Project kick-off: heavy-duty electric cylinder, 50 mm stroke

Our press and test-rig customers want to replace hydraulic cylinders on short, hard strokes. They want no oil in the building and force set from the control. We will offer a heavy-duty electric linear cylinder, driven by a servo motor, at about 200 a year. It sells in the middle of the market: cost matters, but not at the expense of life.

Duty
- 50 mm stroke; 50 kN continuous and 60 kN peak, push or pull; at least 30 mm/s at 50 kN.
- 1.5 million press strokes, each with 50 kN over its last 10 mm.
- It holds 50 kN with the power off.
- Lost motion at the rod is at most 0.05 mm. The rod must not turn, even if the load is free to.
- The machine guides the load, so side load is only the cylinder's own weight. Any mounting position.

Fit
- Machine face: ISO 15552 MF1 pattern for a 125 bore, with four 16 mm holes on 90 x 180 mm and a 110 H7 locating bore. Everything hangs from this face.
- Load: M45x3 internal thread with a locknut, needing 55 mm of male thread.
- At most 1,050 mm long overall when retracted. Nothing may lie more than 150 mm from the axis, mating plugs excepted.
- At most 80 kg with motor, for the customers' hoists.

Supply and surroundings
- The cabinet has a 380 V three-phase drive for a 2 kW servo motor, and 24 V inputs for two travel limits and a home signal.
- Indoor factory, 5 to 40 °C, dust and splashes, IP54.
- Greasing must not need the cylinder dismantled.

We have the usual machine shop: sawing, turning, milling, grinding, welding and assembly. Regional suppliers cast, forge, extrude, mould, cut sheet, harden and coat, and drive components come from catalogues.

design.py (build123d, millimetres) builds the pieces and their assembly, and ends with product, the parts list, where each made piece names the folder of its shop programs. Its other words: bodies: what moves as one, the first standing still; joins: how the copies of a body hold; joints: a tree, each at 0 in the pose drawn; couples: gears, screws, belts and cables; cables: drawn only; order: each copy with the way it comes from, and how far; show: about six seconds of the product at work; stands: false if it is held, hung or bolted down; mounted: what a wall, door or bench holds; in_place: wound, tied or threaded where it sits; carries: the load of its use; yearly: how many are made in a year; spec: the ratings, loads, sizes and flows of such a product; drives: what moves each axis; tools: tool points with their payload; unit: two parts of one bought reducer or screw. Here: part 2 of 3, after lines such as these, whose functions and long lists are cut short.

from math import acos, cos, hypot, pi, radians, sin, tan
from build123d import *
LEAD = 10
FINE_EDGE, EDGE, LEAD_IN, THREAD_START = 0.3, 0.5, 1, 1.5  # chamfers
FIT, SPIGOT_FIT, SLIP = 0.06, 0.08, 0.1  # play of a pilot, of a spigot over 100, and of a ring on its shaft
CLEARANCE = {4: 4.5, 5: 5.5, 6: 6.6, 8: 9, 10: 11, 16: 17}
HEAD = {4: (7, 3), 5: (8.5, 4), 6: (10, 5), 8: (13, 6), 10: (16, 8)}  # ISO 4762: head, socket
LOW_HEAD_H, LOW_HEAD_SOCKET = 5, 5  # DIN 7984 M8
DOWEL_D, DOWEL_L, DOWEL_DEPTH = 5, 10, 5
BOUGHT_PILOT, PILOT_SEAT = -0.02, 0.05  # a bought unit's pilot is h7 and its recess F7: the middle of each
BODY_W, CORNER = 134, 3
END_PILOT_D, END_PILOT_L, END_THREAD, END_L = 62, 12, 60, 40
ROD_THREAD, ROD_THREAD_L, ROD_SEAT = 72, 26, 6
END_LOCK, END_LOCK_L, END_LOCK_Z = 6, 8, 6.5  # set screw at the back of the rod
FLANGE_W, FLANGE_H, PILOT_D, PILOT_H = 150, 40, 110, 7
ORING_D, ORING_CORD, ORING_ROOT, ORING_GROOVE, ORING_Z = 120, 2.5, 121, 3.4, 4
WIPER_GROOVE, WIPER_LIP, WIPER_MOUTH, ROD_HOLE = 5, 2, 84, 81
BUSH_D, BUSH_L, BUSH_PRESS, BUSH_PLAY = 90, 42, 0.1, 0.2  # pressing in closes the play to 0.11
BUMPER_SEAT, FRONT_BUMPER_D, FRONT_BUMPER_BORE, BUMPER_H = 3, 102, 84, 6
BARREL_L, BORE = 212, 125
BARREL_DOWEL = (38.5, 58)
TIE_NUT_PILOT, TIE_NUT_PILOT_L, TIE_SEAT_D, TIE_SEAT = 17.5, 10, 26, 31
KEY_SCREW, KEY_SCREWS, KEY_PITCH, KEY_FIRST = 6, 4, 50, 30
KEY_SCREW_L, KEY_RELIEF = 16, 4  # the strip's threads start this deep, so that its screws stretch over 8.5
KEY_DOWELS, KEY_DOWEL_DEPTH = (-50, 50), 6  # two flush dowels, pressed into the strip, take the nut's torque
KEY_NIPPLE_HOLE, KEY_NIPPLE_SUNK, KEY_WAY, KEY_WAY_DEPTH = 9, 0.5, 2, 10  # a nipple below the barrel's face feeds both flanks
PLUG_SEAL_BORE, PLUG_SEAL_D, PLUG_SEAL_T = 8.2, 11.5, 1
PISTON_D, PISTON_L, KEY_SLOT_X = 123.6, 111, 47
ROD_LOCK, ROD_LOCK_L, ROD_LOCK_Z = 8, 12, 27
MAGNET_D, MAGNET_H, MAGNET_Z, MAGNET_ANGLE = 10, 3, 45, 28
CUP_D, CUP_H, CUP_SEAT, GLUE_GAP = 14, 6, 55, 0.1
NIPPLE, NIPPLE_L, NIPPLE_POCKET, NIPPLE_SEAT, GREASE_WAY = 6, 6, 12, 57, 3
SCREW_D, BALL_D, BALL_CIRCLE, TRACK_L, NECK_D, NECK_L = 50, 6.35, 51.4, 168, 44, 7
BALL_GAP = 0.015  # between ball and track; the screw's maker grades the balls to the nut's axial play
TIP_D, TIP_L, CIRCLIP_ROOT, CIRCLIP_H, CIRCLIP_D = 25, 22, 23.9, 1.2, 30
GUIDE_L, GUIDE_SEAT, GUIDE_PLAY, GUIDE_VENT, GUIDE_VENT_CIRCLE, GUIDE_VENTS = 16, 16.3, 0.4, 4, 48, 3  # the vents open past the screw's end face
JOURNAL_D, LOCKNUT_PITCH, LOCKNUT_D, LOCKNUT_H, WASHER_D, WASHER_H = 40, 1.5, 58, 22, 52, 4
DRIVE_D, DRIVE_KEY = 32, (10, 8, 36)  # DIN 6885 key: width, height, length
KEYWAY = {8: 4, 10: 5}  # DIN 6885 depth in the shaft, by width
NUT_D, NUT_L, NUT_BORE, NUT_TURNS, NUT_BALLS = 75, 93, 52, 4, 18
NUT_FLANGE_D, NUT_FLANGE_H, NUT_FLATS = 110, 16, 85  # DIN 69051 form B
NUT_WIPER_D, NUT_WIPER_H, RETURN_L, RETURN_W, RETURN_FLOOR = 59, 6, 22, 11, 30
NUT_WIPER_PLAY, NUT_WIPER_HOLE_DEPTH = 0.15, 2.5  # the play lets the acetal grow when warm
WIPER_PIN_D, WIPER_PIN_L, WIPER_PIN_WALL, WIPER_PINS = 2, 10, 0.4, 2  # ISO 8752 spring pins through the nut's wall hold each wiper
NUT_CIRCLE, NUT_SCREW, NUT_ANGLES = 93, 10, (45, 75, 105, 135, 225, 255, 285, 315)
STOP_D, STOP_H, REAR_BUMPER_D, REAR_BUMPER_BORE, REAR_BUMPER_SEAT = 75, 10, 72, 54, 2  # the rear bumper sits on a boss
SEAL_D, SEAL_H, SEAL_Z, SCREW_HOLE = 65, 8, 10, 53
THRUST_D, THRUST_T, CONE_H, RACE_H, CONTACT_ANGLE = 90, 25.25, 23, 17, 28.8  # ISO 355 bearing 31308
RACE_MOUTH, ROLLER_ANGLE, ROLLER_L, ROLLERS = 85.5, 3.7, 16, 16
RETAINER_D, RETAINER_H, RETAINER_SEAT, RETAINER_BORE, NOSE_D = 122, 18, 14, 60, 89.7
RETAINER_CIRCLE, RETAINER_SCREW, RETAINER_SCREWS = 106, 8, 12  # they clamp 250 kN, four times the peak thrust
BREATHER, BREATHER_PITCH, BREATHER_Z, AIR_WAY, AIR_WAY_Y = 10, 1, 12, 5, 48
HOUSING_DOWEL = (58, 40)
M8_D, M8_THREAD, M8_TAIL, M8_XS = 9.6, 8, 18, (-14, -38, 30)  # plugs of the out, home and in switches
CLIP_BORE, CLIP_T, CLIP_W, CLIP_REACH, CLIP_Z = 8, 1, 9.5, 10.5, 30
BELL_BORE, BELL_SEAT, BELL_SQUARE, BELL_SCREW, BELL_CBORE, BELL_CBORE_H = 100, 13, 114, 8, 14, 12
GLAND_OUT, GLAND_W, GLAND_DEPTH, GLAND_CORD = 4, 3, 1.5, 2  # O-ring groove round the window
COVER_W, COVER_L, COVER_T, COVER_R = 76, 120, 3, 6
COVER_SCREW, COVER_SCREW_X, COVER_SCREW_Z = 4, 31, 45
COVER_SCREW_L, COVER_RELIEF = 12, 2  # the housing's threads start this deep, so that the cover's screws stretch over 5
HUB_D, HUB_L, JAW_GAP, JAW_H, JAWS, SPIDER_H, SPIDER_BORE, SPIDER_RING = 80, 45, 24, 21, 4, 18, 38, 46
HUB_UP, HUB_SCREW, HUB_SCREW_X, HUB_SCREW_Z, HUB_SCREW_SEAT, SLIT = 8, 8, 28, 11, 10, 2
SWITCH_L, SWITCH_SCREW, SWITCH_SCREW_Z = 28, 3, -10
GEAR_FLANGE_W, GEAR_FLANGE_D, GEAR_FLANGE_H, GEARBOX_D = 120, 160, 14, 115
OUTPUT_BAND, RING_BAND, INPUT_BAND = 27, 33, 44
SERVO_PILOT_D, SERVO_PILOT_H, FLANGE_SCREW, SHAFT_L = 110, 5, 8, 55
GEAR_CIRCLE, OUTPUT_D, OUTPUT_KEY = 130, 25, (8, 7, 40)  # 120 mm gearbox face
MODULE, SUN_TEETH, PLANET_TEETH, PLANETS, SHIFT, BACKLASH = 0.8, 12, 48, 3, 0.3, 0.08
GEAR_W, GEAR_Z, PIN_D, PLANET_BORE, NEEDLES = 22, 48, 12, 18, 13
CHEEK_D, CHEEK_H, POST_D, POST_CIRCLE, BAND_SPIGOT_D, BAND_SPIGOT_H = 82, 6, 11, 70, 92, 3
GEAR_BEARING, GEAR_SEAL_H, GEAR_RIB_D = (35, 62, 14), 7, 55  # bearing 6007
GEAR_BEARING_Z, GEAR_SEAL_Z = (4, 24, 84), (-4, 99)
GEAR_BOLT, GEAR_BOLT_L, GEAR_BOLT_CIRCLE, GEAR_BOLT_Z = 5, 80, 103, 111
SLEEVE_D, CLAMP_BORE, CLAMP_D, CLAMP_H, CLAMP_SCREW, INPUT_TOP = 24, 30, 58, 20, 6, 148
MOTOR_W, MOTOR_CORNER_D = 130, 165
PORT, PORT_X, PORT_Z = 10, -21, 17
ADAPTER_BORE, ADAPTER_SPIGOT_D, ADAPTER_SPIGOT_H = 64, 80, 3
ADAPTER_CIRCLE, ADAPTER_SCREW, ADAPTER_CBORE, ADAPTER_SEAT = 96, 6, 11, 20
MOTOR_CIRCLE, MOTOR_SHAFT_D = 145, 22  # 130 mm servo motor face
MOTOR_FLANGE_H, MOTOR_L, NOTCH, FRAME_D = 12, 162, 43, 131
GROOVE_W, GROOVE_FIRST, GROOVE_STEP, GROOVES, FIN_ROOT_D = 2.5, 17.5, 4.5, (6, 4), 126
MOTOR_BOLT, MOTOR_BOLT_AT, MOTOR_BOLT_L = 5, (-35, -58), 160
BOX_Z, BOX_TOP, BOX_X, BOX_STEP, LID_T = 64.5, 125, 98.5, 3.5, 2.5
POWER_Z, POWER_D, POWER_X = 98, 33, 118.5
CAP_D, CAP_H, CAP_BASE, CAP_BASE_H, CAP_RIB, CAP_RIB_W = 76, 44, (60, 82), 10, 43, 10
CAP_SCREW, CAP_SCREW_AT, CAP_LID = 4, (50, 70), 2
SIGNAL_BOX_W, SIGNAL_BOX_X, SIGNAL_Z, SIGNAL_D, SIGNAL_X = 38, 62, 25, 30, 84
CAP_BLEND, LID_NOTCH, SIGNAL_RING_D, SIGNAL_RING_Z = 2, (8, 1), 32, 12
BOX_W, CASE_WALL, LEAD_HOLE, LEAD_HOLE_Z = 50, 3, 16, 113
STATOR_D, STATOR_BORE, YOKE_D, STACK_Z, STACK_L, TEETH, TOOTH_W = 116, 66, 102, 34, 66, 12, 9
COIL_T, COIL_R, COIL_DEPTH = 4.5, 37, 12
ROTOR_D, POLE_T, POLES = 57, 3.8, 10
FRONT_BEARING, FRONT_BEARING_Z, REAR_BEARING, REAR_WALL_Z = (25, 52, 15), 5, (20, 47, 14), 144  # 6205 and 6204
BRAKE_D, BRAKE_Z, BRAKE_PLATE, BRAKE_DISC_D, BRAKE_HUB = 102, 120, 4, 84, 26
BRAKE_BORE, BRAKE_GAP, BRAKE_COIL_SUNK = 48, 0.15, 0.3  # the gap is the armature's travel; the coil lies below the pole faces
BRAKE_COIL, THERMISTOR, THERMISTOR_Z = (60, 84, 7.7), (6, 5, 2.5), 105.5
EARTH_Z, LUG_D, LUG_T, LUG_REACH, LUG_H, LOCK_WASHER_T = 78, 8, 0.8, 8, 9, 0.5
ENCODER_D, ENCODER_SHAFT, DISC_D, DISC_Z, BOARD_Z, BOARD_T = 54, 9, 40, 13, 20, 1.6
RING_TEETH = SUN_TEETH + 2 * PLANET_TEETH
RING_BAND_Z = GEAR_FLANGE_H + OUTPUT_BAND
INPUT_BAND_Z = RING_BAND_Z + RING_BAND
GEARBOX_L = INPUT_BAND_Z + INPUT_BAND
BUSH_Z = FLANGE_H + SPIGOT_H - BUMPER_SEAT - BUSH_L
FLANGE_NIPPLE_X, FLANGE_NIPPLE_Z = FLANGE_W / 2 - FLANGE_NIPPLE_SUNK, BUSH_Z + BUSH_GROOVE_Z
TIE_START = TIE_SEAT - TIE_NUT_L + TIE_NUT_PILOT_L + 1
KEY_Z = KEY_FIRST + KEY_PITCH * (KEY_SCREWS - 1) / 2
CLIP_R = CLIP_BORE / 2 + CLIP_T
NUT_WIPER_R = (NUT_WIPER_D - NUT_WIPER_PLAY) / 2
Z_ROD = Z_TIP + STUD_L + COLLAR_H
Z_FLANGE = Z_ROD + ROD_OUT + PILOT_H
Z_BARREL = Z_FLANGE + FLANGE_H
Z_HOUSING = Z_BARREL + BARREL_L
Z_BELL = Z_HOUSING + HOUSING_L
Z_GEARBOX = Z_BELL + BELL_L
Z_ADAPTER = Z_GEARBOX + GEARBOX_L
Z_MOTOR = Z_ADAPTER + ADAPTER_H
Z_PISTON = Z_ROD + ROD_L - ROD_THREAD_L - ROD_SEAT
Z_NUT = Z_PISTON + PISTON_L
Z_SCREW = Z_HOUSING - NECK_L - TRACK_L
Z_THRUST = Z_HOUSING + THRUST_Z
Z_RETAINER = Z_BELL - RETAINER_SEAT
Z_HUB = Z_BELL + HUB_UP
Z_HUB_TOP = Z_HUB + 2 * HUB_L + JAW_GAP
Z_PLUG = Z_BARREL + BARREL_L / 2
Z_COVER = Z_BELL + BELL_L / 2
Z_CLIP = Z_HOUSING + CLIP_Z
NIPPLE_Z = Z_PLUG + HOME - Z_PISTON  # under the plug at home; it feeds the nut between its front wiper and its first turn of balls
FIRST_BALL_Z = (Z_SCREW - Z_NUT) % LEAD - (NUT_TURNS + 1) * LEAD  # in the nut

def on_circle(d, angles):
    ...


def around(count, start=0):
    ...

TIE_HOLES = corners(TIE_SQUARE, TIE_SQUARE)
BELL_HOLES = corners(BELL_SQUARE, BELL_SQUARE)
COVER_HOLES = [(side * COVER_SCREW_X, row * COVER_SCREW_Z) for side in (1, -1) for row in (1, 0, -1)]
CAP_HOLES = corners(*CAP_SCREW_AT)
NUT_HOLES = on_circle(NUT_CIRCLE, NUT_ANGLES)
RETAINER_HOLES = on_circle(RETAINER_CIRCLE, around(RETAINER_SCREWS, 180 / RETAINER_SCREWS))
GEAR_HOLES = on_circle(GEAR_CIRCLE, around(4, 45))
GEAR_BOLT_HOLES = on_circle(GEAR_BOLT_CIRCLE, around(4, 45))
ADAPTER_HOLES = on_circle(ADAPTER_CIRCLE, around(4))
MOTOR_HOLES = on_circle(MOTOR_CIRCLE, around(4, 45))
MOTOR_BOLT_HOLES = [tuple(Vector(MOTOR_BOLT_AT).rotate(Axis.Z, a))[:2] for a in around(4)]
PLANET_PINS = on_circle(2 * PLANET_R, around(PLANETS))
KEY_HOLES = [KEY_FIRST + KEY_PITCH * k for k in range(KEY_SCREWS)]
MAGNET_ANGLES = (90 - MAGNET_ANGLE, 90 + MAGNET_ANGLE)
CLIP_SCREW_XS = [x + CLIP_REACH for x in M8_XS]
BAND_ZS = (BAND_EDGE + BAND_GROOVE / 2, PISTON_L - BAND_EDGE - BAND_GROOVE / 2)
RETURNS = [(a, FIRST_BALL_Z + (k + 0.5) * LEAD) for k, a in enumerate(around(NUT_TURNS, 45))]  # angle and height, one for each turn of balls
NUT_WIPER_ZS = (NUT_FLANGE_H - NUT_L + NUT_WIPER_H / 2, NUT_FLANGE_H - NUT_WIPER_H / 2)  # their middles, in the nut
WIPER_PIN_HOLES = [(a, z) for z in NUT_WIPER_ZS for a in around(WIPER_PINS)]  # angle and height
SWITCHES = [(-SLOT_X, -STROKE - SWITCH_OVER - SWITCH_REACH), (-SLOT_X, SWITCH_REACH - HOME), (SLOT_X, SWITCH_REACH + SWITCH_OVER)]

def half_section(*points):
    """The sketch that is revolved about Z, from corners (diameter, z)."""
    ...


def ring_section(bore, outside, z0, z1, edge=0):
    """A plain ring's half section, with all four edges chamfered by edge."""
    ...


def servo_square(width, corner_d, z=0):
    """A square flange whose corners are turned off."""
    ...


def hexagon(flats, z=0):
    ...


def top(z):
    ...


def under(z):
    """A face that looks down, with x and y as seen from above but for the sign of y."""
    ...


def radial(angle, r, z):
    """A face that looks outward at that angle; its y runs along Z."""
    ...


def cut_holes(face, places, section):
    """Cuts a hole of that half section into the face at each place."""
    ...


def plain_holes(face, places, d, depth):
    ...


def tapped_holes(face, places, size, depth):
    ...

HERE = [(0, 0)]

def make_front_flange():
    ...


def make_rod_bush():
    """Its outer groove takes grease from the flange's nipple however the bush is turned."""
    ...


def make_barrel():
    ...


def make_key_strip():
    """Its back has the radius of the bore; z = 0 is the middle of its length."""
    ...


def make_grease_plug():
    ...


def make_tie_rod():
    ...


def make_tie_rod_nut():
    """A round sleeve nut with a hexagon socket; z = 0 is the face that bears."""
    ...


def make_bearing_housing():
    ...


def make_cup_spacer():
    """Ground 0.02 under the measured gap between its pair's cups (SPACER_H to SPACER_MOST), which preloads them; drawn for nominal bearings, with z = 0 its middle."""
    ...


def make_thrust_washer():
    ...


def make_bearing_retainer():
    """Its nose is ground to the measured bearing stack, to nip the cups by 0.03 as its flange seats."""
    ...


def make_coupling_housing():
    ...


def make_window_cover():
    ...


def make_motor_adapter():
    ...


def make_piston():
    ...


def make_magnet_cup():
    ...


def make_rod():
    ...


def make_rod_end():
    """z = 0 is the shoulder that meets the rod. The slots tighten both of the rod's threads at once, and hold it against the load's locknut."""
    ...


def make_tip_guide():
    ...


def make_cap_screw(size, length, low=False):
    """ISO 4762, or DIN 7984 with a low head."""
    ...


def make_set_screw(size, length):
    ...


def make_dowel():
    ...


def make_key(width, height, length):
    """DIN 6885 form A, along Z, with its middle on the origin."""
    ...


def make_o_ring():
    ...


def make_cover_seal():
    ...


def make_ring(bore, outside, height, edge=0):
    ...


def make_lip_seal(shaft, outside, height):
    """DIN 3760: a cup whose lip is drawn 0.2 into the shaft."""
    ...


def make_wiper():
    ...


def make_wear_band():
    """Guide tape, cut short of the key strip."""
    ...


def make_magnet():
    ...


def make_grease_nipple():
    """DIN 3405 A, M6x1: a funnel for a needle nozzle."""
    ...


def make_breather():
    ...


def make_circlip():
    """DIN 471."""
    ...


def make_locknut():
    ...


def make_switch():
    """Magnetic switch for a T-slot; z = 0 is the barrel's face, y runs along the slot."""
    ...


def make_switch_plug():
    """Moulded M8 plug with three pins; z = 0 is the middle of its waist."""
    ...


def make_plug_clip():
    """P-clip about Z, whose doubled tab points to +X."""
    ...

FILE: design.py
# ================================================================ ball screw, thrust bearings and coupling
def make_ball_screw():
    """z = 0 is the lower end of the ball track."""
    collar = Z_THRUST - CONE_H - Z_SCREW
    journal = collar + 2 * CONE_H
    hub = Z_HUB - Z_SCREW
    groove = -GUIDE_SEAT - CIRCLIP_H - 0.1
    relief = journal + WASHER_H
    with BuildPart() as turn:
        with BuildLine() as path:
            Helix(LEAD, LEAD, BALL_CIRCLE / 2)
        with BuildSketch(Plane.XZ), Locations((BALL_CIRCLE / 2, 0)):
            Circle(BALL_D / 2 + BALL_GAP)
        sweep(path=path.line, is_frenet=True)
    with BuildPart() as part:
        revolve(half_section((0, 0), (SCREW_D, 0), (SCREW_D, TRACK_L), (0, TRACK_L)), Axis.Z)
        for k in range(-1, TRACK_L // LEAD + 2):
            with Locations((0, 0, k * LEAD)):
                add(turn.part, mode=Mode.SUBTRACT)
        revolve(half_section((0, -TIP_L), (TIP_D, -TIP_L, LEAD_IN), (TIP_D, groove), (CIRCLIP_ROOT, groove), (CIRCLIP_ROOT, -GUIDE_SEAT), (TIP_D, -GUIDE_SEAT), (TIP_D, 0), (0, 0)), Axis.Z)
        revolve(half_section((0, TRACK_L), (NECK_D, TRACK_L), (NECK_D, TRACK_L + NECK_L), (SCREW_D, TRACK_L + NECK_L, LEAD_IN), (SCREW_D, collar, LEAD_IN),
                             (JOURNAL_D, collar), (JOURNAL_D, relief - 2), (JOURNAL_D - 2.3, relief - 2), (JOURNAL_D - 2.3, relief), (JOURNAL_D, relief),
                             (JOURNAL_D, hub, LEAD_IN), (DRIVE_D, hub), (DRIVE_D, hub + HUB_L, LEAD_IN), (0, hub + HUB_L)), Axis.Z)
        with Locations((key_radius(DRIVE_D, DRIVE_KEY), 0, hub + HUB_L / 2)):
            add(make_key(*DRIVE_KEY), mode=Mode.SUBTRACT)
    return part.part


def key_radius(shaft, key):
    """Where the middle of a seated key lies."""
    return shaft / 2 - KEYWAY[key[0]] + key[1] / 2


def make_ball_nut():
    """z = 0 is the flange face that meets the piston."""
    bottom = NUT_FLANGE_H - NUT_L
    with BuildPart() as part:
        revolve(half_section((NUT_BORE, bottom), (NUT_D - 0.02, bottom, LEAD_IN), (NUT_D - 0.02, 0), (NUT_FLANGE_D, 0), (NUT_FLANGE_D, NUT_FLANGE_H, EDGE), (NUT_BORE, NUT_FLANGE_H)), Axis.Z)
        for end in (under(bottom), top(NUT_FLANGE_H)):
            plain_holes(end, HERE, NUT_WIPER_D, NUT_WIPER_H)
        with BuildSketch(*[radial(a, RETURN_FLOOR, z) for a, z in RETURNS]):
            SlotOverall(RETURN_L, RETURN_W, rotation=45)
        extrude(amount=NUT_D / 2 - RETURN_FLOOR, mode=Mode.SUBTRACT)
        Box(NUT_FLATS, 2 * NUT_FLANGE_D, 2 * NUT_L, mode=Mode.INTERSECT)
        plain_holes(top(NUT_FLANGE_H), NUT_HOLES, CLEARANCE[NUT_SCREW], NUT_FLANGE_H)
        # grease hole, ahead of the ball circuits
        plain_holes(radial(-90, NUT_D / 2, NIPPLE_Z - PISTON_L), HERE, GREASE_WAY, NUT_D / 4)
        for a, z in WIPER_PIN_HOLES:
            plain_holes(radial(a, NUT_FLATS / 2, z), HERE, WIPER_PIN_D, (NUT_FLATS - NUT_BORE) / 2)
        # the loaded balls, in one with the nut
        turns = [(k + 0.5) / NUT_BALLS for k in range(NUT_TURNS * NUT_BALLS)]
        with Locations(*[Rot(0, 0, 360 * t) * Pos(BALL_CIRCLE / 2, 0, FIRST_BALL_Z + LEAD * t) * Rot(0, 90, 0) for t in turns]):
            Sphere(BALL_D / 2)
    return part.part


def make_ball_return():
    """The insert that leads the balls back over one land of the screw."""
    with BuildPart() as part:
        with BuildSketch(radial(0, RETURN_FLOOR, 0)):
            SlotOverall(RETURN_L, RETURN_W, rotation=45)
        extrude(amount=NUT_D / 2 - RETURN_FLOOR)
        Cylinder(NUT_D / 2 - 0.2, 2 * RETURN_L, mode=Mode.INTERSECT)
    return part.part


def make_nut_wiper():
    """It slips into the nut's recess, and the holes in its rim take the pins; z = 0 is its middle."""
    with BuildPart() as part:
        revolve(ring_section(SCREW_D + 2 * SLIP, 2 * NUT_WIPER_R, -NUT_WIPER_H / 2, NUT_WIPER_H / 2, FINE_EDGE), Axis.Z)
        for angle in around(WIPER_PINS):
            plain_holes(radial(angle, NUT_WIPER_R, 0), HERE, WIPER_PIN_D + SLIP, NUT_WIPER_HOLE_DEPTH)
    return part.part


def make_wiper_pin():
    """A slit spring pin as it sits in its hole; z = 0 is its outer end."""
    bore = WIPER_PIN_D - 2 * WIPER_PIN_WALL
    with BuildPart() as part:
        revolve(half_section((bore, -WIPER_PIN_L), (WIPER_PIN_D, -WIPER_PIN_L, 0.2), (WIPER_PIN_D, 0, 0.2), (bore, 0)), Axis.Z)
        Box(WIPER_PIN_D, 0.2, WIPER_PIN_L, align=(Align.MIN, Align.CENTER, Align.MAX), mode=Mode.SUBTRACT)
    return part.part


def make_thrust_cup():
    """z = 0 is the back of the cone."""
    narrow = RACE_MOUTH - 2 * RACE_H * tan(radians(CONTACT_ANGLE))
    with BuildPart() as part:
        revolve(half_section((RACE_MOUTH, THRUST_T - RACE_H), (THRUST_D, THRUST_T - RACE_H, FINE_EDGE), (THRUST_D, THRUST_T, 1.5), (narrow, THRUST_T)), Axis.Z)
    return part.part


def make_thrust_cone():
    """The sides of all rollers meet in one apex on the axis."""
    apex = THRUST_T - RACE_H + RACE_MOUTH / 2 / tan(radians(CONTACT_ANGLE))
    far = RACE_MOUTH / 2 / sin(radians(CONTACT_ANGLE)) - 1
    near, tilt, slope = far - ROLLER_L, CONTACT_ANGLE - ROLLER_ANGLE, tan(radians(ROLLER_ANGLE))
    race = radians(tilt - ROLLER_ANGLE + 0.2)
    (big, big_z), (small, small_z) = [(2 * s * sin(race), apex - s * cos(race)) for s in (far + 0.5, near - 0.5)]
    with BuildPart() as part:
        revolve(half_section((JOURNAL_D, 0, LEAD_IN), (big + 4, 0), (big + 4, big_z), (big, big_z), (small, small_z), (small, CONE_H), (JOURNAL_D, CONE_H, LEAD_IN)), Axis.Z)
        # rollers in one with the cone, without their cage
        with Locations(*[Rot(0, 0, a) * Pos(0, 0, apex) * Rot(0, -tilt, 0) * Pos(0, 0, -far) for a in around(ROLLERS)]):
            Cone(far * slope - 0.02, near * slope - 0.02, ROLLER_L, align=(Align.CENTER, Align.CENTER, Align.MIN))
    return part.part


def sectors(inner, outer, z, middles, width):
    """Jaws or spider legs between two diameters."""
    with BuildSketch(top(z)) as sketch:
        for a in middles:
            Polygon((0, 0), *on_circle(2 * outer, (a - width / 2, a + width / 2)), align=None)
        Circle(outer / 2, mode=Mode.INTERSECT)
        Circle(inner / 2, mode=Mode.SUBTRACT)
    return sketch.sketch


def make_coupling_hub(shaft, key, first_jaw):
    """Clamping hub with a keyway; z = 0 is its outer face."""
    with BuildPart() as part:
        revolve(ring_section(shaft, HUB_D, 0, HUB_L, EDGE), Axis.Z)
        extrude(sectors(SPIDER_RING, HUB_D - 2 * EDGE - 0.2, HUB_L, around(JAWS, first_jaw), 90 / JAWS), JAW_H)
        Box(key_radius(shaft, key) + key[1] / 2 + 0.3, key[0], HUB_L, align=(Align.MIN, Align.CENTER, Align.MIN), mode=Mode.SUBTRACT)
        Box(HUB_D, SLIT, 2 * HUB_SCREW_Z, align=(Align.MAX, Align.CENTER, Align.MIN), mode=Mode.SUBTRACT)
        with Locations((0, 0, 2 * HUB_SCREW_Z)):
            Box(HUB_D, HUB_D, SLIT, align=(Align.MAX, Align.CENTER, Align.CENTER), mode=Mode.SUBTRACT)
        clamp_screw_seat(HUB_SCREW, -HUB_SCREW_X, HUB_SCREW_Z, HUB_SCREW_SEAT, HUB_D)
    return part.part


def clamp_screw_seat(size, x, z, seat, reach):
    """Counterbore, clearance hole and thread for a screw along +Y across a slit at y = 0."""
    head = HEAD[size][0] + 0.6
    cut_holes(radial(-90, seat, z), [(x, 0)], half_section((0, reach), (head, reach), (head, 0), (CLEARANCE[size], 0), (CLEARANCE[size], -seat), (size, -seat), (size, -reach), (0, -reach)))


def make_spider():
    with BuildPart() as part:
        revolve(ring_section(SPIDER_BORE, SPIDER_RING, 0, SPIDER_H), Axis.Z)
        extrude(sectors(SPIDER_RING - 1, HUB_D - 2, 0, around(2 * JAWS, 90 / JAWS), 90 / JAWS), SPIDER_H)
        # pips that keep the hubs apart
        with BuildSketch(top(SPIDER_H / 2)), PolarLocations(HUB_D * 0.4, 2 * JAWS, 90 / JAWS):
            Circle(2.5)
        extrude(amount=JAW_GAP / 2, both=True)
    return part.part


# ================================================================ ball bearings of gearbox and motor
def make_outer_ring(bore, outside, width):
    pitch, ball = (bore + outside) / 2, 0.29 * (outside - bore)
    with BuildPart() as part:
        revolve(ring_section(pitch + 0.6 * ball, outside, 0, width, FINE_EDGE), Axis.Z)
        with Locations((0, 0, width / 2)):
            Torus(pitch / 2, ball / 2 + 0.02, mode=Mode.SUBTRACT)
    return part.part


def make_inner_ring(bore, outside, width):
    pitch, ball = (bore + outside) / 2, 0.29 * (outside - bore)
    with BuildPart() as part:
        revolve(ring_section(bore, pitch - 0.6 * ball, 0, width, FINE_EDGE), Axis.Z)
        # balls in one with the ring, without their cage
        with Locations((0, 0, width / 2)), PolarLocations(pitch / 2, int(0.6 * pi * pitch / ball)):
            Sphere(ball / 2)
    return part.part


# ================================================================ planetary gearbox: z = 0 is its output face
def gear_outline(teeth, shift, z, addendum=1, dedendum=1.25, play=BACKLASH):
    """Involute teeth of 20 degrees, the first centred on +X."""
    pitch_r, pressure = MODULE * teeth / 2, radians(20)
    base, root, tip = pitch_r * cos(pressure), pitch_r + MODULE * (shift - dedendum), pitch_r + MODULE * (shift + addendum)
    thickness = MODULE * (pi / 2 + 2 * shift * tan(pressure)) - play / 2

    def flank(r, side, middle):
        roll = acos(min(base / r, 1))
        angle = middle + side * (thickness / 2 / pitch_r + tan(pressure) - pressure - tan(roll) + roll)
        return r * cos(angle), r * sin(angle)

    radii = (root, (max(base, root) + tip) / 2, tip)
    with BuildLine() as tooth:
        ThreePointArc(*[flank(r, -1, 0) for r in radii])
        Line(flank(tip, -1, 0), flank(tip, 1, 0))
        ThreePointArc(*[flank(r, 1, 0) for r in radii])
        Line(flank(root, 1, 0), flank(root, -1, 2 * pi / teeth))
    return top(z) * Face(Wire([edge.rotate(Axis.Z, a) for a in around(teeth) for edge in tooth.edges()]))


def sunk_flange_holes(face, places, depth):
    with Locations(face), Locations(*places):
        CounterBoreHole(CLEARANCE[FLANGE_SCREW] / 2, HEAD[FLANGE_SCREW][0] / 2 + 0.25, LOW_HEAD_H, depth)


def make_gearbox_output_housing():
    seat, rib = GEAR_BEARING[1], (GEAR_BEARING_Z[0] + GEAR_BEARING[2], GEAR_BEARING_Z[1])
    spigot, pilot = RING_BAND_Z + BAND_SPIGOT_H, SERVO_PILOT_D + BOUGHT_PILOT
    with BuildPart() as part:
        extrude(servo_square(GEAR_FLANGE_W, GEAR_FLANGE_D), GEAR_FLANGE_H)
        revolve(half_section((0, -SERVO_PILOT_H), (pilot, -SERVO_PILOT_H, EDGE), (pilot, 0), (GEARBOX_D, 0),
                             (GEARBOX_D, RING_BAND_Z, FINE_EDGE), (BAND_SPIGOT_D, RING_BAND_Z), (BAND_SPIGOT_D, spigot), (0, spigot)), Axis.Z)
        revolve(half_section((0, -SERVO_PILOT_H), (seat, -SERVO_PILOT_H), (seat, rib[0]), (GEAR_RIB_D, rib[0]), (GEAR_RIB_D, rib[1]), (seat, rib[1]),
                             (seat, RING_BAND_Z - 2), (CHEEK_D + 4, RING_BAND_Z - 2), (CHEEK_D + 4, spigot), (0, spigot)), Axis.Z, mode=Mode.SUBTRACT)
        sunk_flange_holes(top(GEAR_FLANGE_H), GEAR_HOLES, GEAR_FLANGE_H)
        tapped_holes(top(RING_BAND_Z), GEAR_BOLT_HOLES, GEAR_BOLT, 12)
    return part.part


def make_ring_gear():
    with BuildPart() as part:
        revolve(half_section((0, RING_BAND_Z), (GEARBOX_D, RING_BAND_Z, FINE_EDGE), (GEARBOX_D, INPUT_BAND_Z, FINE_EDGE), (0, INPUT_BAND_Z)), Axis.Z)
        plain_holes(under(RING_BAND_Z), HERE, BAND_SPIGOT_D, BAND_SPIGOT_H)
        plain_holes(top(INPUT_BAND_Z), HERE, BAND_SPIGOT_D, BAND_SPIGOT_H)
        plain_holes(top(INPUT_BAND_Z), GEAR_BOLT_HOLES, CLEARANCE[GEAR_BOLT], RING_BAND)
        gaps = gear_outline(RING_TEETH, -SHIFT, RING_BAND_Z, 1.25, 1, -BACKLASH)
        extrude(gaps.rotate(Axis.Z, 180 / RING_TEETH), RING_BAND, dir=(0, 0, 1), mode=Mode.SUBTRACT)
    return part.part


def make_gearbox_input_housing():
    seat, spigot, room = GEAR_BEARING[1], INPUT_BAND_Z - BAND_SPIGOT_H, GEAR_Z + GEAR_W + CHEEK_H + 3
    pilot = ADAPTER_SPIGOT_D + BOUGHT_PILOT
    with BuildPart() as part:
        revolve(half_section((CHEEK_D + 4, spigot), (BAND_SPIGOT_D, spigot), (BAND_SPIGOT_D, INPUT_BAND_Z), (GEARBOX_D, INPUT_BAND_Z, FINE_EDGE), (GEARBOX_D, GEARBOX_L),
                             (pilot, GEARBOX_L), (pilot, GEARBOX_L + ADAPTER_SPIGOT_H, EDGE), (seat, GEARBOX_L + ADAPTER_SPIGOT_H), (seat, GEAR_BEARING_Z[2]),
                             (GEAR_RIB_D, GEAR_BEARING_Z[2]), (GEAR_RIB_D, room), (CHEEK_D + 4, room)), Axis.Z)
        with Locations(top(GEARBOX_L)), Locations(*GEAR_BOLT_HOLES):
            CounterBoreHole(CLEARANCE[GEAR_BOLT] / 2, HEAD[GEAR_BOLT][0] / 2 + 0.25, GEARBOX_L - GEAR_BOLT_Z, INPUT_BAND)
        tapped_holes(top(GEARBOX_L), ADAPTER_HOLES, ADAPTER_SCREW, 14)
    return part.part


def make_planet_carrier():
    """Output shaft, two cheeks, planet pins and the posts between them."""
    journal, shoulder = GEAR_BEARING[0], GEAR_BEARING_Z[1] + GEAR_BEARING[2]
    lower, upper = GEAR_Z - 1, GEAR_Z + GEAR_W + 1
    with BuildPart() as part:
        revolve(half_section((0, -SHAFT_L), (OUTPUT_D, -SHAFT_L, LEAD_IN), (OUTPUT_D, -HUB_UP), (journal, -HUB_UP, LEAD_IN), (journal, shoulder), (journal + 7, shoulder),
                             (journal + 7, lower - CHEEK_H), (CHEEK_D, lower - CHEEK_H), (CHEEK_D, lower), (0, lower)), Axis.Z)
        with BuildSketch(top(lower)):
            with Locations(*PLANET_PINS):
                Circle(PIN_D / 2)
            with PolarLocations(POST_CIRCLE / 2, PLANETS, 180 / PLANETS):
                Circle(POST_D / 2)
        extrude(amount=upper - lower)
        revolve(ring_section(SLEEVE_D, CHEEK_D, upper, upper + CHEEK_H), Axis.Z)
        with Locations((key_radius(OUTPUT_D, OUTPUT_KEY), 0, -(SHAFT_L + HUB_UP) / 2)):
            add(make_key(*OUTPUT_KEY), mode=Mode.SUBTRACT)
    return part.part


def make_planet():
    with BuildPart() as part:
        extrude(gear_outline(PLANET_TEETH, -SHIFT, 0), GEAR_W, dir=(0, 0, 1))
        Hole(PLANET_BORE / 2)
    return part.part


def make_planet_needles():
    """Needle rollers between two thrust rings."""
    needle = (PLANET_BORE - PIN_D) / 2
    with BuildPart() as part:
        for z in (-0.95, GEAR_W):
            revolve(ring_section(PIN_D + 0.06, PLANET_BORE + 4, z, z + 0.95), Axis.Z)
        with BuildSketch(), PolarLocations((PIN_D + needle) / 2, NEEDLES):
            Circle(needle / 2 - 0.02)
        extrude(amount=GEAR_W)
    return part.part


def make_sun_shaft():
    """The sun gear on the input hub, whose slit end takes the motor shaft."""
    journal, shoulder = GEAR_BEARING[0], GEAR_BEARING_Z[2] + GEAR_BEARING[2]
    neck, clamp = GEAR_Z + GEAR_W + 0.5, GEARBOX_L + PORT_Z - CLAMP_H / 2
    with BuildPart() as part:
        extrude(gear_outline(SUN_TEETH, SHIFT, GEAR_Z), neck - GEAR_Z, dir=(0, 0, 1))
        revolve(half_section((0, neck), (16, neck), (16, GEAR_BEARING_Z[2] - 3), (journal, GEAR_BEARING_Z[2] - 3, EDGE), (journal, shoulder), (journal + 5, shoulder),
                             (journal + 5, shoulder + 0.8), (journal, shoulder + 0.8), (journal, clamp), (CLAMP_BORE, clamp), (CLAMP_BORE, INPUT_TOP, EDGE),
                             (SLEEVE_D, INPUT_TOP), (SLEEVE_D, shoulder), (0, shoulder)), Axis.Z)
        with Locations((0, 0, clamp)):
            Box(CLAMP_D, 1, CLAMP_D, align=(Align.CENTER, Align.CENTER, Align.MIN), mode=Mode.SUBTRACT)
    return part.part


def make_input_sleeve():
    length = INPUT_TOP - GEAR_BEARING_Z[2] - GEAR_BEARING[2]
    with BuildPart() as part:
        revolve(half_section((MOTOR_SHAFT_D, -length), (SLEEVE_D, -length), (SLEEVE_D, 0), (MOTOR_SHAFT_D, 0, EDGE)), Axis.Z)
        Box(SLEEVE_D, 1, length, align=(Align.MAX, Align.CENTER, Align.MAX), mode=Mode.SUBTRACT)
    return part.part


def make_clamp_ring():
    with BuildPart() as part:
        revolve(ring_section(CLAMP_BORE, CLAMP_D, -CLAMP_H / 2, CLAMP_H / 2, EDGE), Axis.Z)
        Box(CLAMP_D, SLIT, CLAMP_H, align=(Align.MAX, Align.CENTER, Align.CENTER), mode=Mode.SUBTRACT)
        clamp_screw_seat(CLAMP_SCREW, PORT_X, 0, 7, CLAMP_D)
    return part.part


# ================================================================ servo motor: z = 0 is its mounting face
def make_motor_flange():
    seat, shoulder = FRONT_BEARING[1], FRONT_BEARING_Z
    hub_top, pilot = shoulder + FRONT_BEARING[2] + 1, SERVO_PILOT_D + BOUGHT_PILOT
    with BuildPart() as part:
        extrude(servo_square(MOTOR_W, MOTOR_CORNER_D), MOTOR_FLANGE_H)
        revolve(half_section((0, -SERVO_PILOT_H), (pilot, -SERVO_PILOT_H, EDGE), (pilot, 0), (STATOR_D, 0), (STATOR_D, MOTOR_FLANGE_H + 4),
                             (YOKE_D, MOTOR_FLANGE_H + 4), (YOKE_D, MOTOR_FLANGE_H), (seat + 14, MOTOR_FLANGE_H), (seat + 12, hub_top), (0, hub_top)), Axis.Z)
        plain_holes(top(hub_top), HERE, seat, hub_top - shoulder)
        plain_holes(top(hub_top), HERE, seat - 12, hub_top + SERVO_PILOT_H)
        sunk_flange_holes(top(MOTOR_FLANGE_H), MOTOR_HOLES, MOTOR_FLANGE_H)
        plain_holes(top(MOTOR_FLANGE_H), MOTOR_BOLT_HOLES, MOTOR_BOLT, MOTOR_FLANGE_H - 1)
    return part.part


def make_motor_frame():
    """Each face has six cooling grooves on one side, and four on the other beside a through bolt."""
    face = MOTOR_W / 2
    grooves = [side * (GROOVE_FIRST + GROOVE_STEP * k) for side, count in zip((1, -1), GROOVES) for k in range(count)]
    with BuildPart() as part:
        with BuildSketch(top(MOTOR_FLANGE_H)) as profile:
            Rectangle(MOTOR_W, 2 * NOTCH)
            Rectangle(2 * NOTCH, MOTOR_W)
            chamfer(profile.vertices().filter_by(lambda v: max(abs(v.X), abs(v.Y)) > face - 1), 0.8)
            with PolarLocations(0, 4), Locations(*[(x, -face) for x in grooves]):
                Rectangle(GROOVE_W, MOTOR_W - 2 * NOTCH, mode=Mode.SUBTRACT)
            Circle(FIN_ROOT_D / 2)
            with Locations(*MOTOR_BOLT_HOLES):
                Circle(MOTOR_BOLT - 0.3)
            with BuildSketch(mode=Mode.ADD):
                Circle(FRAME_D / 2)
                Rectangle(2 * MOTOR_W, 2 * NOTCH - 2, mode=Mode.SUBTRACT)
                Rectangle(2 * NOTCH - 2, 2 * MOTOR_W, mode=Mode.SUBTRACT)
        extrude(amount=MOTOR_L - MOTOR_FLANGE_H)
        plain_holes(under(MOTOR_FLANGE_H), HERE, STATOR_D, REAR_WALL_Z - MOTOR_FLANGE_H)
        plain_holes(under(REAR_WALL_Z), HERE, REAR_BEARING[1], REAR_BEARING[2])
        plain_holes(top(MOTOR_L), HERE, REAR_BEARING[1] - 7, MOTOR_L - REAR_WALL_Z)
        plain_holes(top(MOTOR_L), MOTOR_BOLT_HOLES, CLEARANCE[MOTOR_BOLT], MOTOR_L)
        tapped_holes(top(MOTOR_L), CAP_HOLES, CAP_SCREW, 8)
        plain_holes(radial(0, face, LEAD_HOLE_Z), HERE, LEAD_HOLE, face - YOKE_D / 2)
        plain_holes(radial(0, face, EARTH_Z), HERE, CAP_SCREW, 6.5)
    return part.part


def make_stator():
    with BuildPart() as part:
        with BuildSketch():
            Circle(STATOR_BORE / 2 + 3)
            with PolarLocations(STATOR_BORE / 2, TEETH, 180 / TEETH):
                Rectangle(10, 2.5, mode=Mode.SUBTRACT)
            with PolarLocations((STATOR_BORE + YOKE_D) / 4 + 1, TEETH):
                Rectangle((YOKE_D - STATOR_BORE) / 2, TOOTH_W)
            with BuildSketch():
                Circle(STATOR_D / 2)
                Circle(YOKE_D / 2, mode=Mode.SUBTRACT)
            Circle(STATOR_BORE / 2, mode=Mode.SUBTRACT)
        extrude(amount=STACK_L)
    return part.part

def make_winding():
    """Twelve tooth coils and the ring that connects them in star."""
    with BuildPart() as part:
        with BuildSketch(*[radial(a, COIL_R, STACK_L / 2) for a in around(TEETH)]):
            RectangleRounded(TOOTH_W + 2 * COIL_T, STACK_L + 4 * COIL_T, 1.9 * COIL_T)
            Rectangle(TOOTH_W, STACK_L, mode=Mode.SUBTRACT)
        extrude(amount=COIL_DEPTH)
        revolve(ring_section(2 * COIL_R + 2, 2 * COIL_R + COIL_DEPTH, STACK_L + 2 * COIL_T - 1, STACK_L + 2 * COIL_T + 7), Axis.Z)
    return part.part


def make_rotor():
    front, rear, bearing_top = FRONT_BEARING[0], REAR_BEARING[0], FRONT_BEARING_Z + FRONT_BEARING[2]
    stack_top = STACK_Z + STACK_L
    with BuildPart() as part:
        revolve(half_section((0, -SHAFT_L), (MOTOR_SHAFT_D, -SHAFT_L, LEAD_IN), (MOTOR_SHAFT_D, -SERVO_PILOT_H), (front, -SERVO_PILOT_H), (front, bearing_top),
                             (front + 7, bearing_top), (front + 7, STACK_Z), (ROTOR_D, STACK_Z), (ROTOR_D, stack_top), (front + 7, stack_top), (front + 7, BRAKE_Z - 2),
                             (BRAKE_HUB, BRAKE_Z - 2), (BRAKE_HUB, REAR_WALL_Z), (rear, REAR_WALL_Z), (rear, MOTOR_L - 2), (ENCODER_SHAFT, MOTOR_L - 2),
                             (ENCODER_SHAFT, MOTOR_L + DISC_Z + 2), (0, MOTOR_L + DISC_Z + 2)), Axis.Z)
        extrude(hexagon(BRAKE_HUB + 1, BRAKE_Z + BRAKE_PLATE), BRAKE_PLATE)
    return part.part


def make_rotor_magnet():
    with BuildPart() as part:
        extrude(sectors(ROTOR_D, ROTOR_D + 2 * POLE_T, 0, [0], 300 / POLES), STACK_L)
    return part.part


def make_brake_body():
    """Pressure plate, three posts, armature and coil pot of the spring-applied brake."""
    play = BRAKE_GAP / 3  # on each side of the disc, and under the pot
    with BuildPart() as part:
        revolve(ring_section(BRAKE_BORE, BRAKE_D, 0, BRAKE_PLATE - play), Axis.Z)
        with BuildSketch(), PolarLocations(BRAKE_D / 2 - 5, 3, 60):
            Circle(3.5)
        extrude(amount=4 * BRAKE_PLATE)
        revolve(ring_section(BRAKE_BORE, BRAKE_D, 2 * BRAKE_PLATE + play, 3 * BRAKE_PLATE - play), Axis.Z)
        revolve(ring_section(BRAKE_BORE + 2, BRAKE_D, 3 * BRAKE_PLATE, REAR_WALL_Z - BRAKE_Z), Axis.Z)
        revolve(ring_section(BRAKE_COIL[0], BRAKE_COIL[1], 3 * BRAKE_PLATE, 3 * BRAKE_PLATE + BRAKE_COIL_SUNK + BRAKE_COIL[2]), Axis.Z, mode=Mode.SUBTRACT)
    return part.part


def make_brake_disc():
    with BuildPart() as part:
        Cylinder(BRAKE_DISC_D / 2, BRAKE_PLATE, align=(Align.CENTER, Align.CENTER, Align.MIN))
        extrude(hexagon(BRAKE_HUB + 1), BRAKE_PLATE, mode=Mode.SUBTRACT)
    return part.part


def make_thermistor():
    with BuildPart() as part:
        Box(*THERMISTOR, align=(Align.CENTER, Align.CENTER, Align.MIN))
        fillet(part.edges().filter_by(Axis.Z), 1)
    return part.part


def make_earth_lug():
    """Ring terminal whose crimp barrel stands up from the frame."""
    with BuildPart() as part:
        with BuildSketch():
            SlotCenterPoint((0, LUG_REACH / 2), (0, LUG_REACH), LUG_D)
            Circle(CLEARANCE[CAP_SCREW] / 2, mode=Mode.SUBTRACT)
        extrude(amount=LUG_T)
        with Locations((0, LUG_REACH)):
            Cylinder(LUG_D / 4, LUG_H, align=(Align.CENTER, Align.CENTER, Align.MIN))
    return part.part


def make_lock_washer():
    """DIN 6797 A, with outside teeth."""
    with BuildPart() as part:
        with BuildSketch():
            Circle(LUG_D / 2)
            Circle(CLEARANCE[CAP_SCREW] / 2, mode=Mode.SUBTRACT)
            with PolarLocations(LUG_D / 2, 8):
                Rectangle(2, 1.2, mode=Mode.SUBTRACT)
        extrude(amount=LOCK_WASHER_T)
    return part.part


def make_encoder_body():
    with BuildPart() as part:
        revolve(half_section((ENCODER_SHAFT + 9, 0), (ENCODER_D, 0), (ENCODER_D, BOARD_Z), (ENCODER_D - 6, BOARD_Z), (ENCODER_D - 6, 6), (ENCODER_SHAFT + 9, 6)), Axis.Z)
        # light source under the disc's track
        with Locations((DISC_D / 2 - 4, 0, 6)):
            Cylinder(2.5, DISC_Z - 7, align=(Align.CENTER, Align.CENTER, Align.MIN))
    return part.part


def make_encoder_disc():
    with BuildPart() as part:
        revolve(half_section((ENCODER_SHAFT, -5), (ENCODER_SHAFT + 7, -5), (ENCODER_SHAFT + 7, 0), (DISC_D, 0), (DISC_D, 1), (ENCODER_SHAFT, 1)), Axis.Z)
    return part.part


def make_encoder_board():
    """The board with its sensor underneath, and processor, line driver and plug on top."""
    with BuildPart() as part:
        Cylinder(ENCODER_D / 2, BOARD_T, align=(Align.CENTER, Align.CENTER, Align.MIN))
        with Locations((DISC_D / 2 - 4, 0, 0)):
            Box(7, 7, BOARD_Z - DISC_Z - 2, align=(Align.CENTER, Align.CENTER, Align.MAX))
        for x, y, size in ((-8, 0, (10, 10, 1.4)), (-2, 15, (5, 4, 1.5)), (-2, -15, (6, 5, 1.5)), (12, 0, (6, 14, 6))):
            with Locations((x, y, BOARD_T)):
                Box(*size, align=(Align.CENTER, Align.CENTER, Align.MIN))
    return part.part


def make_encoder_lid():
    with BuildPart() as part:
        revolve(half_section((0, -CAP_LID), (CAP_D - 2 * CASE_WALL, -CAP_LID), (CAP_D - 2 * CASE_WALL, 0), (CAP_D, 0, FINE_EDGE), (CAP_D, CAP_LID, FINE_EDGE), (0, CAP_LID)), Axis.Z)
        # notch to prise it off by
        with Locations((0, -CAP_D / 2, 0)):
            Box(LID_NOTCH[0], 2 * LID_NOTCH[1], 2 * CAP_LID, mode=Mode.SUBTRACT)
    return part.part


def on_drum(vertex):
    """True where a rib or the socket's box meets the encoder cover's drum."""
    return abs(hypot(vertex.X, vertex.Y) - CAP_D / 2) < 0.01 and abs(vertex.Y) > 1


def make_encoder_cover():
    box_z = SIGNAL_Z - SIGNAL_BOX_W / 2
    with BuildPart() as part:
        with BuildSketch() as base:
            RectangleRounded(*CAP_BASE, 4)
            RectangleRounded(*CAP_BASE, 4, rotation=90)
            fillet(base.vertices().filter_by(lambda v: abs(abs(v.X) - abs(v.Y)) < 0.01), CAP_BLEND)
        extrude(amount=CAP_BASE_H)
        with BuildSketch() as ribs:
            Circle(CAP_D / 2)
            with PolarLocations(CAP_RIB - CAP_RIB_W / 2, 3, 90, 270):
                RectangleRounded(CAP_RIB_W, CAP_RIB_W, 1)
            fillet(ribs.vertices().filter_by(on_drum), CAP_BLEND)
        extrude(amount=CAP_H - CAP_LID)
        with BuildSketch(top(box_z)) as neck:
            Circle(CAP_D / 2)
            Rectangle(SIGNAL_BOX_X, SIGNAL_BOX_W, align=(Align.MIN, Align.CENTER))
            fillet(neck.vertices().filter_by(on_drum), 2 * CAP_BLEND)
        extrude(amount=CAP_H - CAP_LID - box_z)
        with Locations((0, 0, SIGNAL_Z)):
            Box(SIGNAL_BOX_X, SIGNAL_BOX_W, SIGNAL_BOX_W, align=(Align.MIN, Align.CENTER, Align.CENTER))
        plain_holes(top(CAP_H), HERE, CAP_D + 0.4, CAP_LID)
        plain_holes(under(0), HERE, CAP_D - 2 * CASE_WALL, CAP_H)
        plain_holes(radial(0, SIGNAL_BOX_X, SIGNAL_Z), HERE, SIGNAL_D - 2, SIGNAL_BOX_X)
        plain_holes(top(CAP_BASE_H), CAP_HOLES, CLEARANCE[CAP_SCREW], CAP_BASE_H)
    return part.part


def make_terminal_box():
    face, low = MOTOR_W / 2, BOX_Z + BOX_STEP
    with BuildPart() as part:
        with BuildSketch(Plane.XZ):
            Polygon((face, BOX_Z), (face + 6, BOX_Z), (face + 18, low), (BOX_X, low), (BOX_X, BOX_TOP - 1), (face, BOX_TOP), align=None)
        extrude(amount=BOX_W / 2, both=True)
        with BuildSketch(radial(0, face, (low + BOX_TOP - 1) / 2)):
            RectangleRounded(BOX_W - 2 * CASE_WALL, BOX_TOP - 1 - low - 2 * CASE_WALL + 2, 6)
        extrude(amount=BOX_X - face, mode=Mode.SUBTRACT)
    return part.part


def receptacle(d, length, root, pins, pin_d):
    """Round keyed receptacle on z = 0, with its insert and pins."""
    revolve(half_section((0, -8), (d - 8, -8), (d - 8, 0), (d + root[0], 0), (d + root[0], root[1]), (d - 1.5, root[1]), (d - 1.5, root[1] + 1), (d, root[1] + 1),
                         (d, length, EDGE), (d - 5, length), (d - 5, 6), (0, 6)), Axis.Z)
    with Locations((0, d / 2 - 3, 6)):
        Box(2, 2, length - 7, align=(Align.CENTER, Align.CENTER, Align.MIN))
    with BuildSketch(top(6)) as contacts, Locations(*pins):
        Circle(pin_d / 2)
    extrude(contacts.sketch, length - 9)


def flange_screw_heads(width, height, z, proud):
    with BuildSketch(top(z)) as heads, GridLocations(width, height, 2, 2):
        Circle(2.7)
        RegularPolygon(1, 6, major_radius=False, mode=Mode.SUBTRACT)
    extrude(heads.sketch, proud)


def make_power_socket():
    """Round 8-pin receptacle on the terminal box's lid: three phases, earth, and the brake and thermistor pairs."""
    low = BOX_Z + BOX_STEP + 0.5
    high = BOX_TOP - 1.5
    with BuildPart() as part:
        with BuildSketch(), Locations((0, (low + high) / 2 - POWER_Z)):
            RectangleRounded(BOX_W - 1, high - low, 1)
        extrude(amount=LID_T)
        receptacle(POWER_D, POWER_X - BOX_X, (2, 9), on_circle(18, around(7, 270)) + HERE, 2.4)
        flange_screw_heads(BOX_W - 10, BOX_W - 10, LID_T, 0.4)
    return part.part


def make_encoder_socket():
    """Round 17-pin receptacle."""
    with BuildPart() as part:
        with BuildSketch():
            RectangleRounded(SIGNAL_BOX_W - 1, SIGNAL_BOX_W - 1, 1)
        extrude(amount=CASE_WALL)
        receptacle(SIGNAL_D, SIGNAL_X - SIGNAL_BOX_X, (0, SIGNAL_RING_Z), on_circle(18, around(12, 15)) + on_circle(8, around(5)), 1.6)
        revolve(ring_section(SIGNAL_D - 2, SIGNAL_RING_D, SIGNAL_RING_Z - 1, SIGNAL_RING_Z), Axis.Z)
        flange_screw_heads(SIGNAL_BOX_W - 8, SIGNAL_BOX_W - 8, CASE_WALL, 1.4)
    return part.part


# ================================================================ assembly
def at(z, x=0, y=0):
    return Pos(x, y, z)


def each(places, z):
    return [Pos(x, y, z) for x, y in places]


def outward(angle, r, z, across=0):
    return Location(radial(angle, r, z)) * Pos(across, 0, 0)


FLIP = Rot(180, 0, 0)
BACK = BODY_W / 2
SWITCH_PLACES = [outward(90, BACK, Z_PISTON + MAGNET_Z + dz, -x) for x, dz in SWITCHES]
DOWEL_PLACES = [at(z - DOWEL_DEPTH, *xy) for z, xy in ((Z_BARREL, BARREL_DOWEL), (Z_HOUSING, BARREL_DOWEL), (Z_BELL, HOUSING_DOWEL))]
DOWEL_PLACES += [outward(0, BODY_W / 2 - DOWEL_L, Z_BARREL + KEY_Z + z) for z in KEY_DOWELS]
# for the ball nut, the thrust bearings, the rod bush and the key strip
NIPPLE_PLACES = [outward(-90, NIPPLE_SEAT, Z_PISTON + NIPPLE_Z), outward(90, BACK, Z_THRUST),
                 outward(0, FLANGE_NIPPLE_X, Z_FLANGE + FLANGE_NIPPLE_Z), outward(0, BORE / 2 - KEY_NIPPLE_SUNK, Z_BARREL + KEY_Z)]
CLIP_SCREW_PLACES = [outward(90, BACK + 2 * CLIP_T, Z_CLIP, -x) for x in CLIP_SCREW_XS]

if __name__ == "__main__":
    tie_rod, tie_nut, dowel, o_ring, band = make_tie_rod(), make_tie_rod_nut(), make_dowel(), make_o_ring(), make_wear_band()
    magnet_cup, magnet, nipple, switch = make_magnet_cup(), make_magnet(), make_grease_nipple(), make_switch()
    switch_plug, plug_clip = make_switch_plug(), make_plug_clip()
    ball_return, nut_wiper, wiper_pin = make_ball_return(), make_nut_wiper(), make_wiper_pin()
    cup, cone, planet, needles, pole = make_thrust_cup(), make_thrust_cone(), make_planet(), make_planet_needles(), make_rotor_magnet()
    gear_outer, gear_inner = make_outer_ring(*GEAR_BEARING), make_inner_ring(*GEAR_BEARING)
    gear_seal = make_lip_seal(*GEAR_BEARING[:2], GEAR_SEAL_H)
    key_screw, nut_screw = make_cap_screw(KEY_SCREW, KEY_SCREW_L), make_cap_screw(NUT_SCREW, 35)
    retainer_screw, bell_screw = make_cap_screw(RETAINER_SCREW, 35), make_cap_screw(BELL_SCREW, 130)
    flange_screw, adapter_screw = make_cap_screw(FLANGE_SCREW, 25, low=True), make_cap_screw(ADAPTER_SCREW, 30)
    cover_screw, hub_screw, switch_screw = make_cap_screw(COVER_SCREW, COVER_SCREW_L), make_cap_screw(HUB_SCREW, 30), make_set_screw(SWITCH_SCREW, 6)
    gear_bolt, motor_bolt, cap_screw = make_cap_screw(GEAR_BOLT, GEAR_BOLT_L), make_cap_screw(MOTOR_BOLT, MOTOR_BOLT_L), make_cap_screw(CAP_SCREW, 16)
    lower_hub, upper_hub, cover = at(Z_HUB), at(Z_HUB_TOP) * FLIP, outward(90, BACK, Z_COVER)
    thrust_pair = [at(Z_THRUST) * FLIP, at(Z_THRUST)]

    assembly = Compound(children=[
        at(Z_FLANGE) * make_front_flange(),  # Front flange-1
        at(Z_FLANGE + BUSH_Z) * make_rod_bush(),  # Rod bush-1
        at(Z_FLANGE - PILOT_H + WIPER_LIP) * make_wiper(),  # Wiper-1
        at(Z_FLANGE + BUSH_Z + BUSH_L) * make_ring(FRONT_BUMPER_BORE, FRONT_BUMPER_D - GLUE_GAP, BUMPER_H, EDGE),  # Front bumper-1
        *[at(z) * o_ring for z in (Z_BARREL + ORING_Z, Z_HOUSING - ORING_Z)],  # O-ring
        at(Z_BARREL) * make_barrel(),  # Barrel-1
        at(Z_BARREL + KEY_Z, BORE / 2) * make_key_strip(),  # Key strip-1
        *[outward(0, BODY_W / 2, Z_BARREL + z) * key_screw for z in KEY_HOLES],  # Key screw
        outward(-90, BODY_W / 2, Z_PLUG) * make_ring(PLUG_SEAL_BORE, PLUG_SEAL_D, PLUG_SEAL_T),  # Plug seal-1
        outward(-90, BODY_W / 2 + PLUG_SEAL_T, Z_PLUG) * make_grease_plug(),  # Grease plug-1
        *[place * tie_rod for place in each(TIE_HOLES, Z_FLANGE + TIE_START)],  # Tie rod
        *[place * FLIP * tie_nut for place in each(TIE_HOLES, Z_FLANGE + TIE_SEAT)],  # Tie rod nut
        *[place * dowel for place in DOWEL_PLACES],  # Dowel
        *[place * switch for place in SWITCH_PLACES],  # Switch
        *[place * Pos(0, SWITCH_SCREW_Z) * switch_screw for place in SWITCH_PLACES],  # Switch screw
        at(Z_HOUSING) * make_bearing_housing(),  # Bearing housing-1
        at(Z_HOUSING - STOP_H + REAR_BUMPER_SEAT - BUMPER_H) * make_ring(REAR_BUMPER_BORE, REAR_BUMPER_D - GLUE_GAP, BUMPER_H, EDGE),  # Rear bumper-1
        at(Z_HOUSING + SEAL_Z) * make_lip_seal(SCREW_D, SEAL_D, SEAL_H),  # Shaft seal-1
        *[place * cup for place in thrust_pair],  # Thrust bearing cup
        *[place * cone for place in thrust_pair],  # Thrust bearing cone
        at(Z_THRUST) * make_cup_spacer(),  # Cup spacer-1
        at(Z_THRUST + CONE_H) * make_thrust_washer(),  # Thrust washer-1
        at(Z_THRUST + CONE_H + WASHER_H) * make_locknut(),  # Locknut-1
        at(Z_RETAINER) * make_bearing_retainer(),  # Bearing retainer-1
        *[place * retainer_screw for place in each(RETAINER_HOLES, Z_RETAINER + RETAINER_H)],  # Retainer screw
        *[place * nipple for place in NIPPLE_PLACES],  # Grease nipple
        outward(90, BACK, Z_HOUSING + BREATHER_Z) * make_breather(),  # Breather-1
        at(Z_SCREW) * make_ball_screw(),  # Ball screw-1
        at(Z_SCREW - GUIDE_L) * make_tip_guide(),  # Tip guide-1
        at(Z_SCREW - GUIDE_SEAT - CIRCLIP_H) * make_circlip(),  # Circlip-1
        at(Z_NUT) * make_ball_nut(),  # Ball nut-1
        *[at(Z_NUT + z) * Rot(0, 0, a) * ball_return for a, z in RETURNS],  # Ball return
        *[at(Z_NUT + z) * nut_wiper for z in NUT_WIPER_ZS],  # Nut wiper
        *[outward(a, NUT_D / 2 - FINE_EDGE, Z_NUT + z) * wiper_pin for a, z in WIPER_PIN_HOLES],  # Wiper pin
        *[place * nut_screw for place in each(NUT_HOLES, Z_NUT + NUT_FLANGE_H)],  # Nut screw
        at(Z_PISTON) * make_piston(),  # Piston-1
        *[at(Z_PISTON + z) * band for z in BAND_ZS],  # Wear band
        *[outward(a, CUP_SEAT, Z_PISTON + MAGNET_Z) * magnet_cup for a in MAGNET_ANGLES],  # Magnet cup
        *[outward(a, CUP_SEAT + CUP_H - MAGNET_H, Z_PISTON + MAGNET_Z) * magnet for a in MAGNET_ANGLES],  # Magnet
        at(Z_ROD) * make_rod(),  # Rod-1
        outward(180, ROD_THREAD / 2 + ROD_LOCK_L, Z_PISTON + ROD_LOCK_Z) * make_set_screw(ROD_LOCK, ROD_LOCK_L),  # Rod set screw-1
        at(Z_ROD) * make_rod_end(),  # Rod end-1
        outward(90, (END_PILOT_D - FIT) / 2 + END_LOCK_L, Z_ROD + END_LOCK_Z) * make_set_screw(END_LOCK, END_LOCK_L),  # Rod end set screw-1
        at(Z_BELL) * make_coupling_housing(),  # Coupling housing-1
        *[place * bell_screw for place in each(BELL_HOLES, Z_GEARBOX - BELL_CBORE_H)],  # Housing screw
        cover * make_window_cover(),  # Window cover-1
        cover * at(GLAND_CORD / 2 - GLAND_DEPTH) * make_cover_seal(),  # Cover seal-1
        *[place * cover_screw for place in [cover * hole for hole in each(COVER_HOLES, COVER_T)] + CLIP_SCREW_PLACES],  # Cover screw
        *[at(Z_CLIP, x, BACK + CLIP_R) * switch_plug for x in M8_XS],  # Switch plug
        *[at(Z_CLIP, x, BACK + CLIP_R) * plug_clip for x in M8_XS],  # Plug clip
        at(Z_HUB + HUB_L / 2, key_radius(DRIVE_D, DRIVE_KEY)) * make_key(*DRIVE_KEY),  # Screw key-1
        lower_hub * make_coupling_hub(DRIVE_D, DRIVE_KEY, 0),  # Screw hub-1
        at(Z_HUB + HUB_L + (JAW_GAP - SPIDER_H) / 2) * make_spider(),  # Spider-1
        upper_hub * make_coupling_hub(OUTPUT_D, OUTPUT_KEY, 180 / JAWS),  # Gearbox hub-1
        *[hub * outward(-90, HUB_SCREW_SEAT, HUB_SCREW_Z, -HUB_SCREW_X) * hub_screw for hub in (lower_hub, upper_hub)],  # Hub screw
        at(Z_GEARBOX - (SHAFT_L + HUB_UP) / 2, key_radius(OUTPUT_D, OUTPUT_KEY)) * make_key(*OUTPUT_KEY),  # Gearbox key-1
        at(Z_GEARBOX) * make_gearbox_output_housing(),  # Gearbox output housing-1
        at(Z_GEARBOX) * make_ring_gear(),  # Ring gear-1
        at(Z_GEARBOX) * make_gearbox_input_housing(),  # Gearbox input housing-1
        *[place * gear_bolt for place in each(GEAR_BOLT_HOLES, Z_GEARBOX + GEAR_BOLT_Z)],  # Gearbox bolt
        *[at(Z_GEARBOX + z) * gear_outer for z in GEAR_BEARING_Z],  # Gearbox bearing outer
        *[at(Z_GEARBOX + z) * gear_inner for z in GEAR_BEARING_Z],  # Gearbox bearing inner
        *[at(Z_GEARBOX + z) * gear_seal for z in GEAR_SEAL_Z],  # Gearbox seal
        at(Z_GEARBOX) * make_planet_carrier(),  # Planet carrier-1
        *[place * Rot(0, 0, 180 / PLANET_TEETH) * planet for place in each(PLANET_PINS, Z_GEARBOX + GEAR_Z)],  # Planet
        *[place * needles for place in each(PLANET_PINS, Z_GEARBOX + GEAR_Z)],  # Planet needles
        at(Z_GEARBOX) * make_sun_shaft(),  # Sun shaft-1
        at(Z_GEARBOX + INPUT_TOP) * make_input_sleeve(),  # Input sleeve-1
        at(Z_ADAPTER + PORT_Z) * make_clamp_ring(),  # Clamp ring-1
        outward(-90, 7, Z_ADAPTER + PORT_Z, PORT_X) * make_cap_screw(CLAMP_SCREW, 20),  # Clamp screw-1
        *[place * flange_screw for place in each(GEAR_HOLES, Z_GEARBOX + GEAR_FLANGE_H - LOW_HEAD_H) + each(MOTOR_HOLES, Z_MOTOR + MOTOR_FLANGE_H - LOW_HEAD_H)],  # Flange screw
        at(Z_ADAPTER) * make_motor_adapter(),  # Motor adapter-1
        *[place * adapter_screw for place in each(ADAPTER_HOLES, Z_ADAPTER + ADAPTER_SEAT)],  # Adapter screw
        outward(-90, MOTOR_W / 2 - 0.5, Z_ADAPTER + PORT_Z, PORT_X) * make_set_screw(PORT, 10),  # Port plug-1
        at(Z_MOTOR) * make_motor_flange(),  # Motor flange-1
        at(Z_MOTOR) * make_motor_frame(),  # Motor frame-1
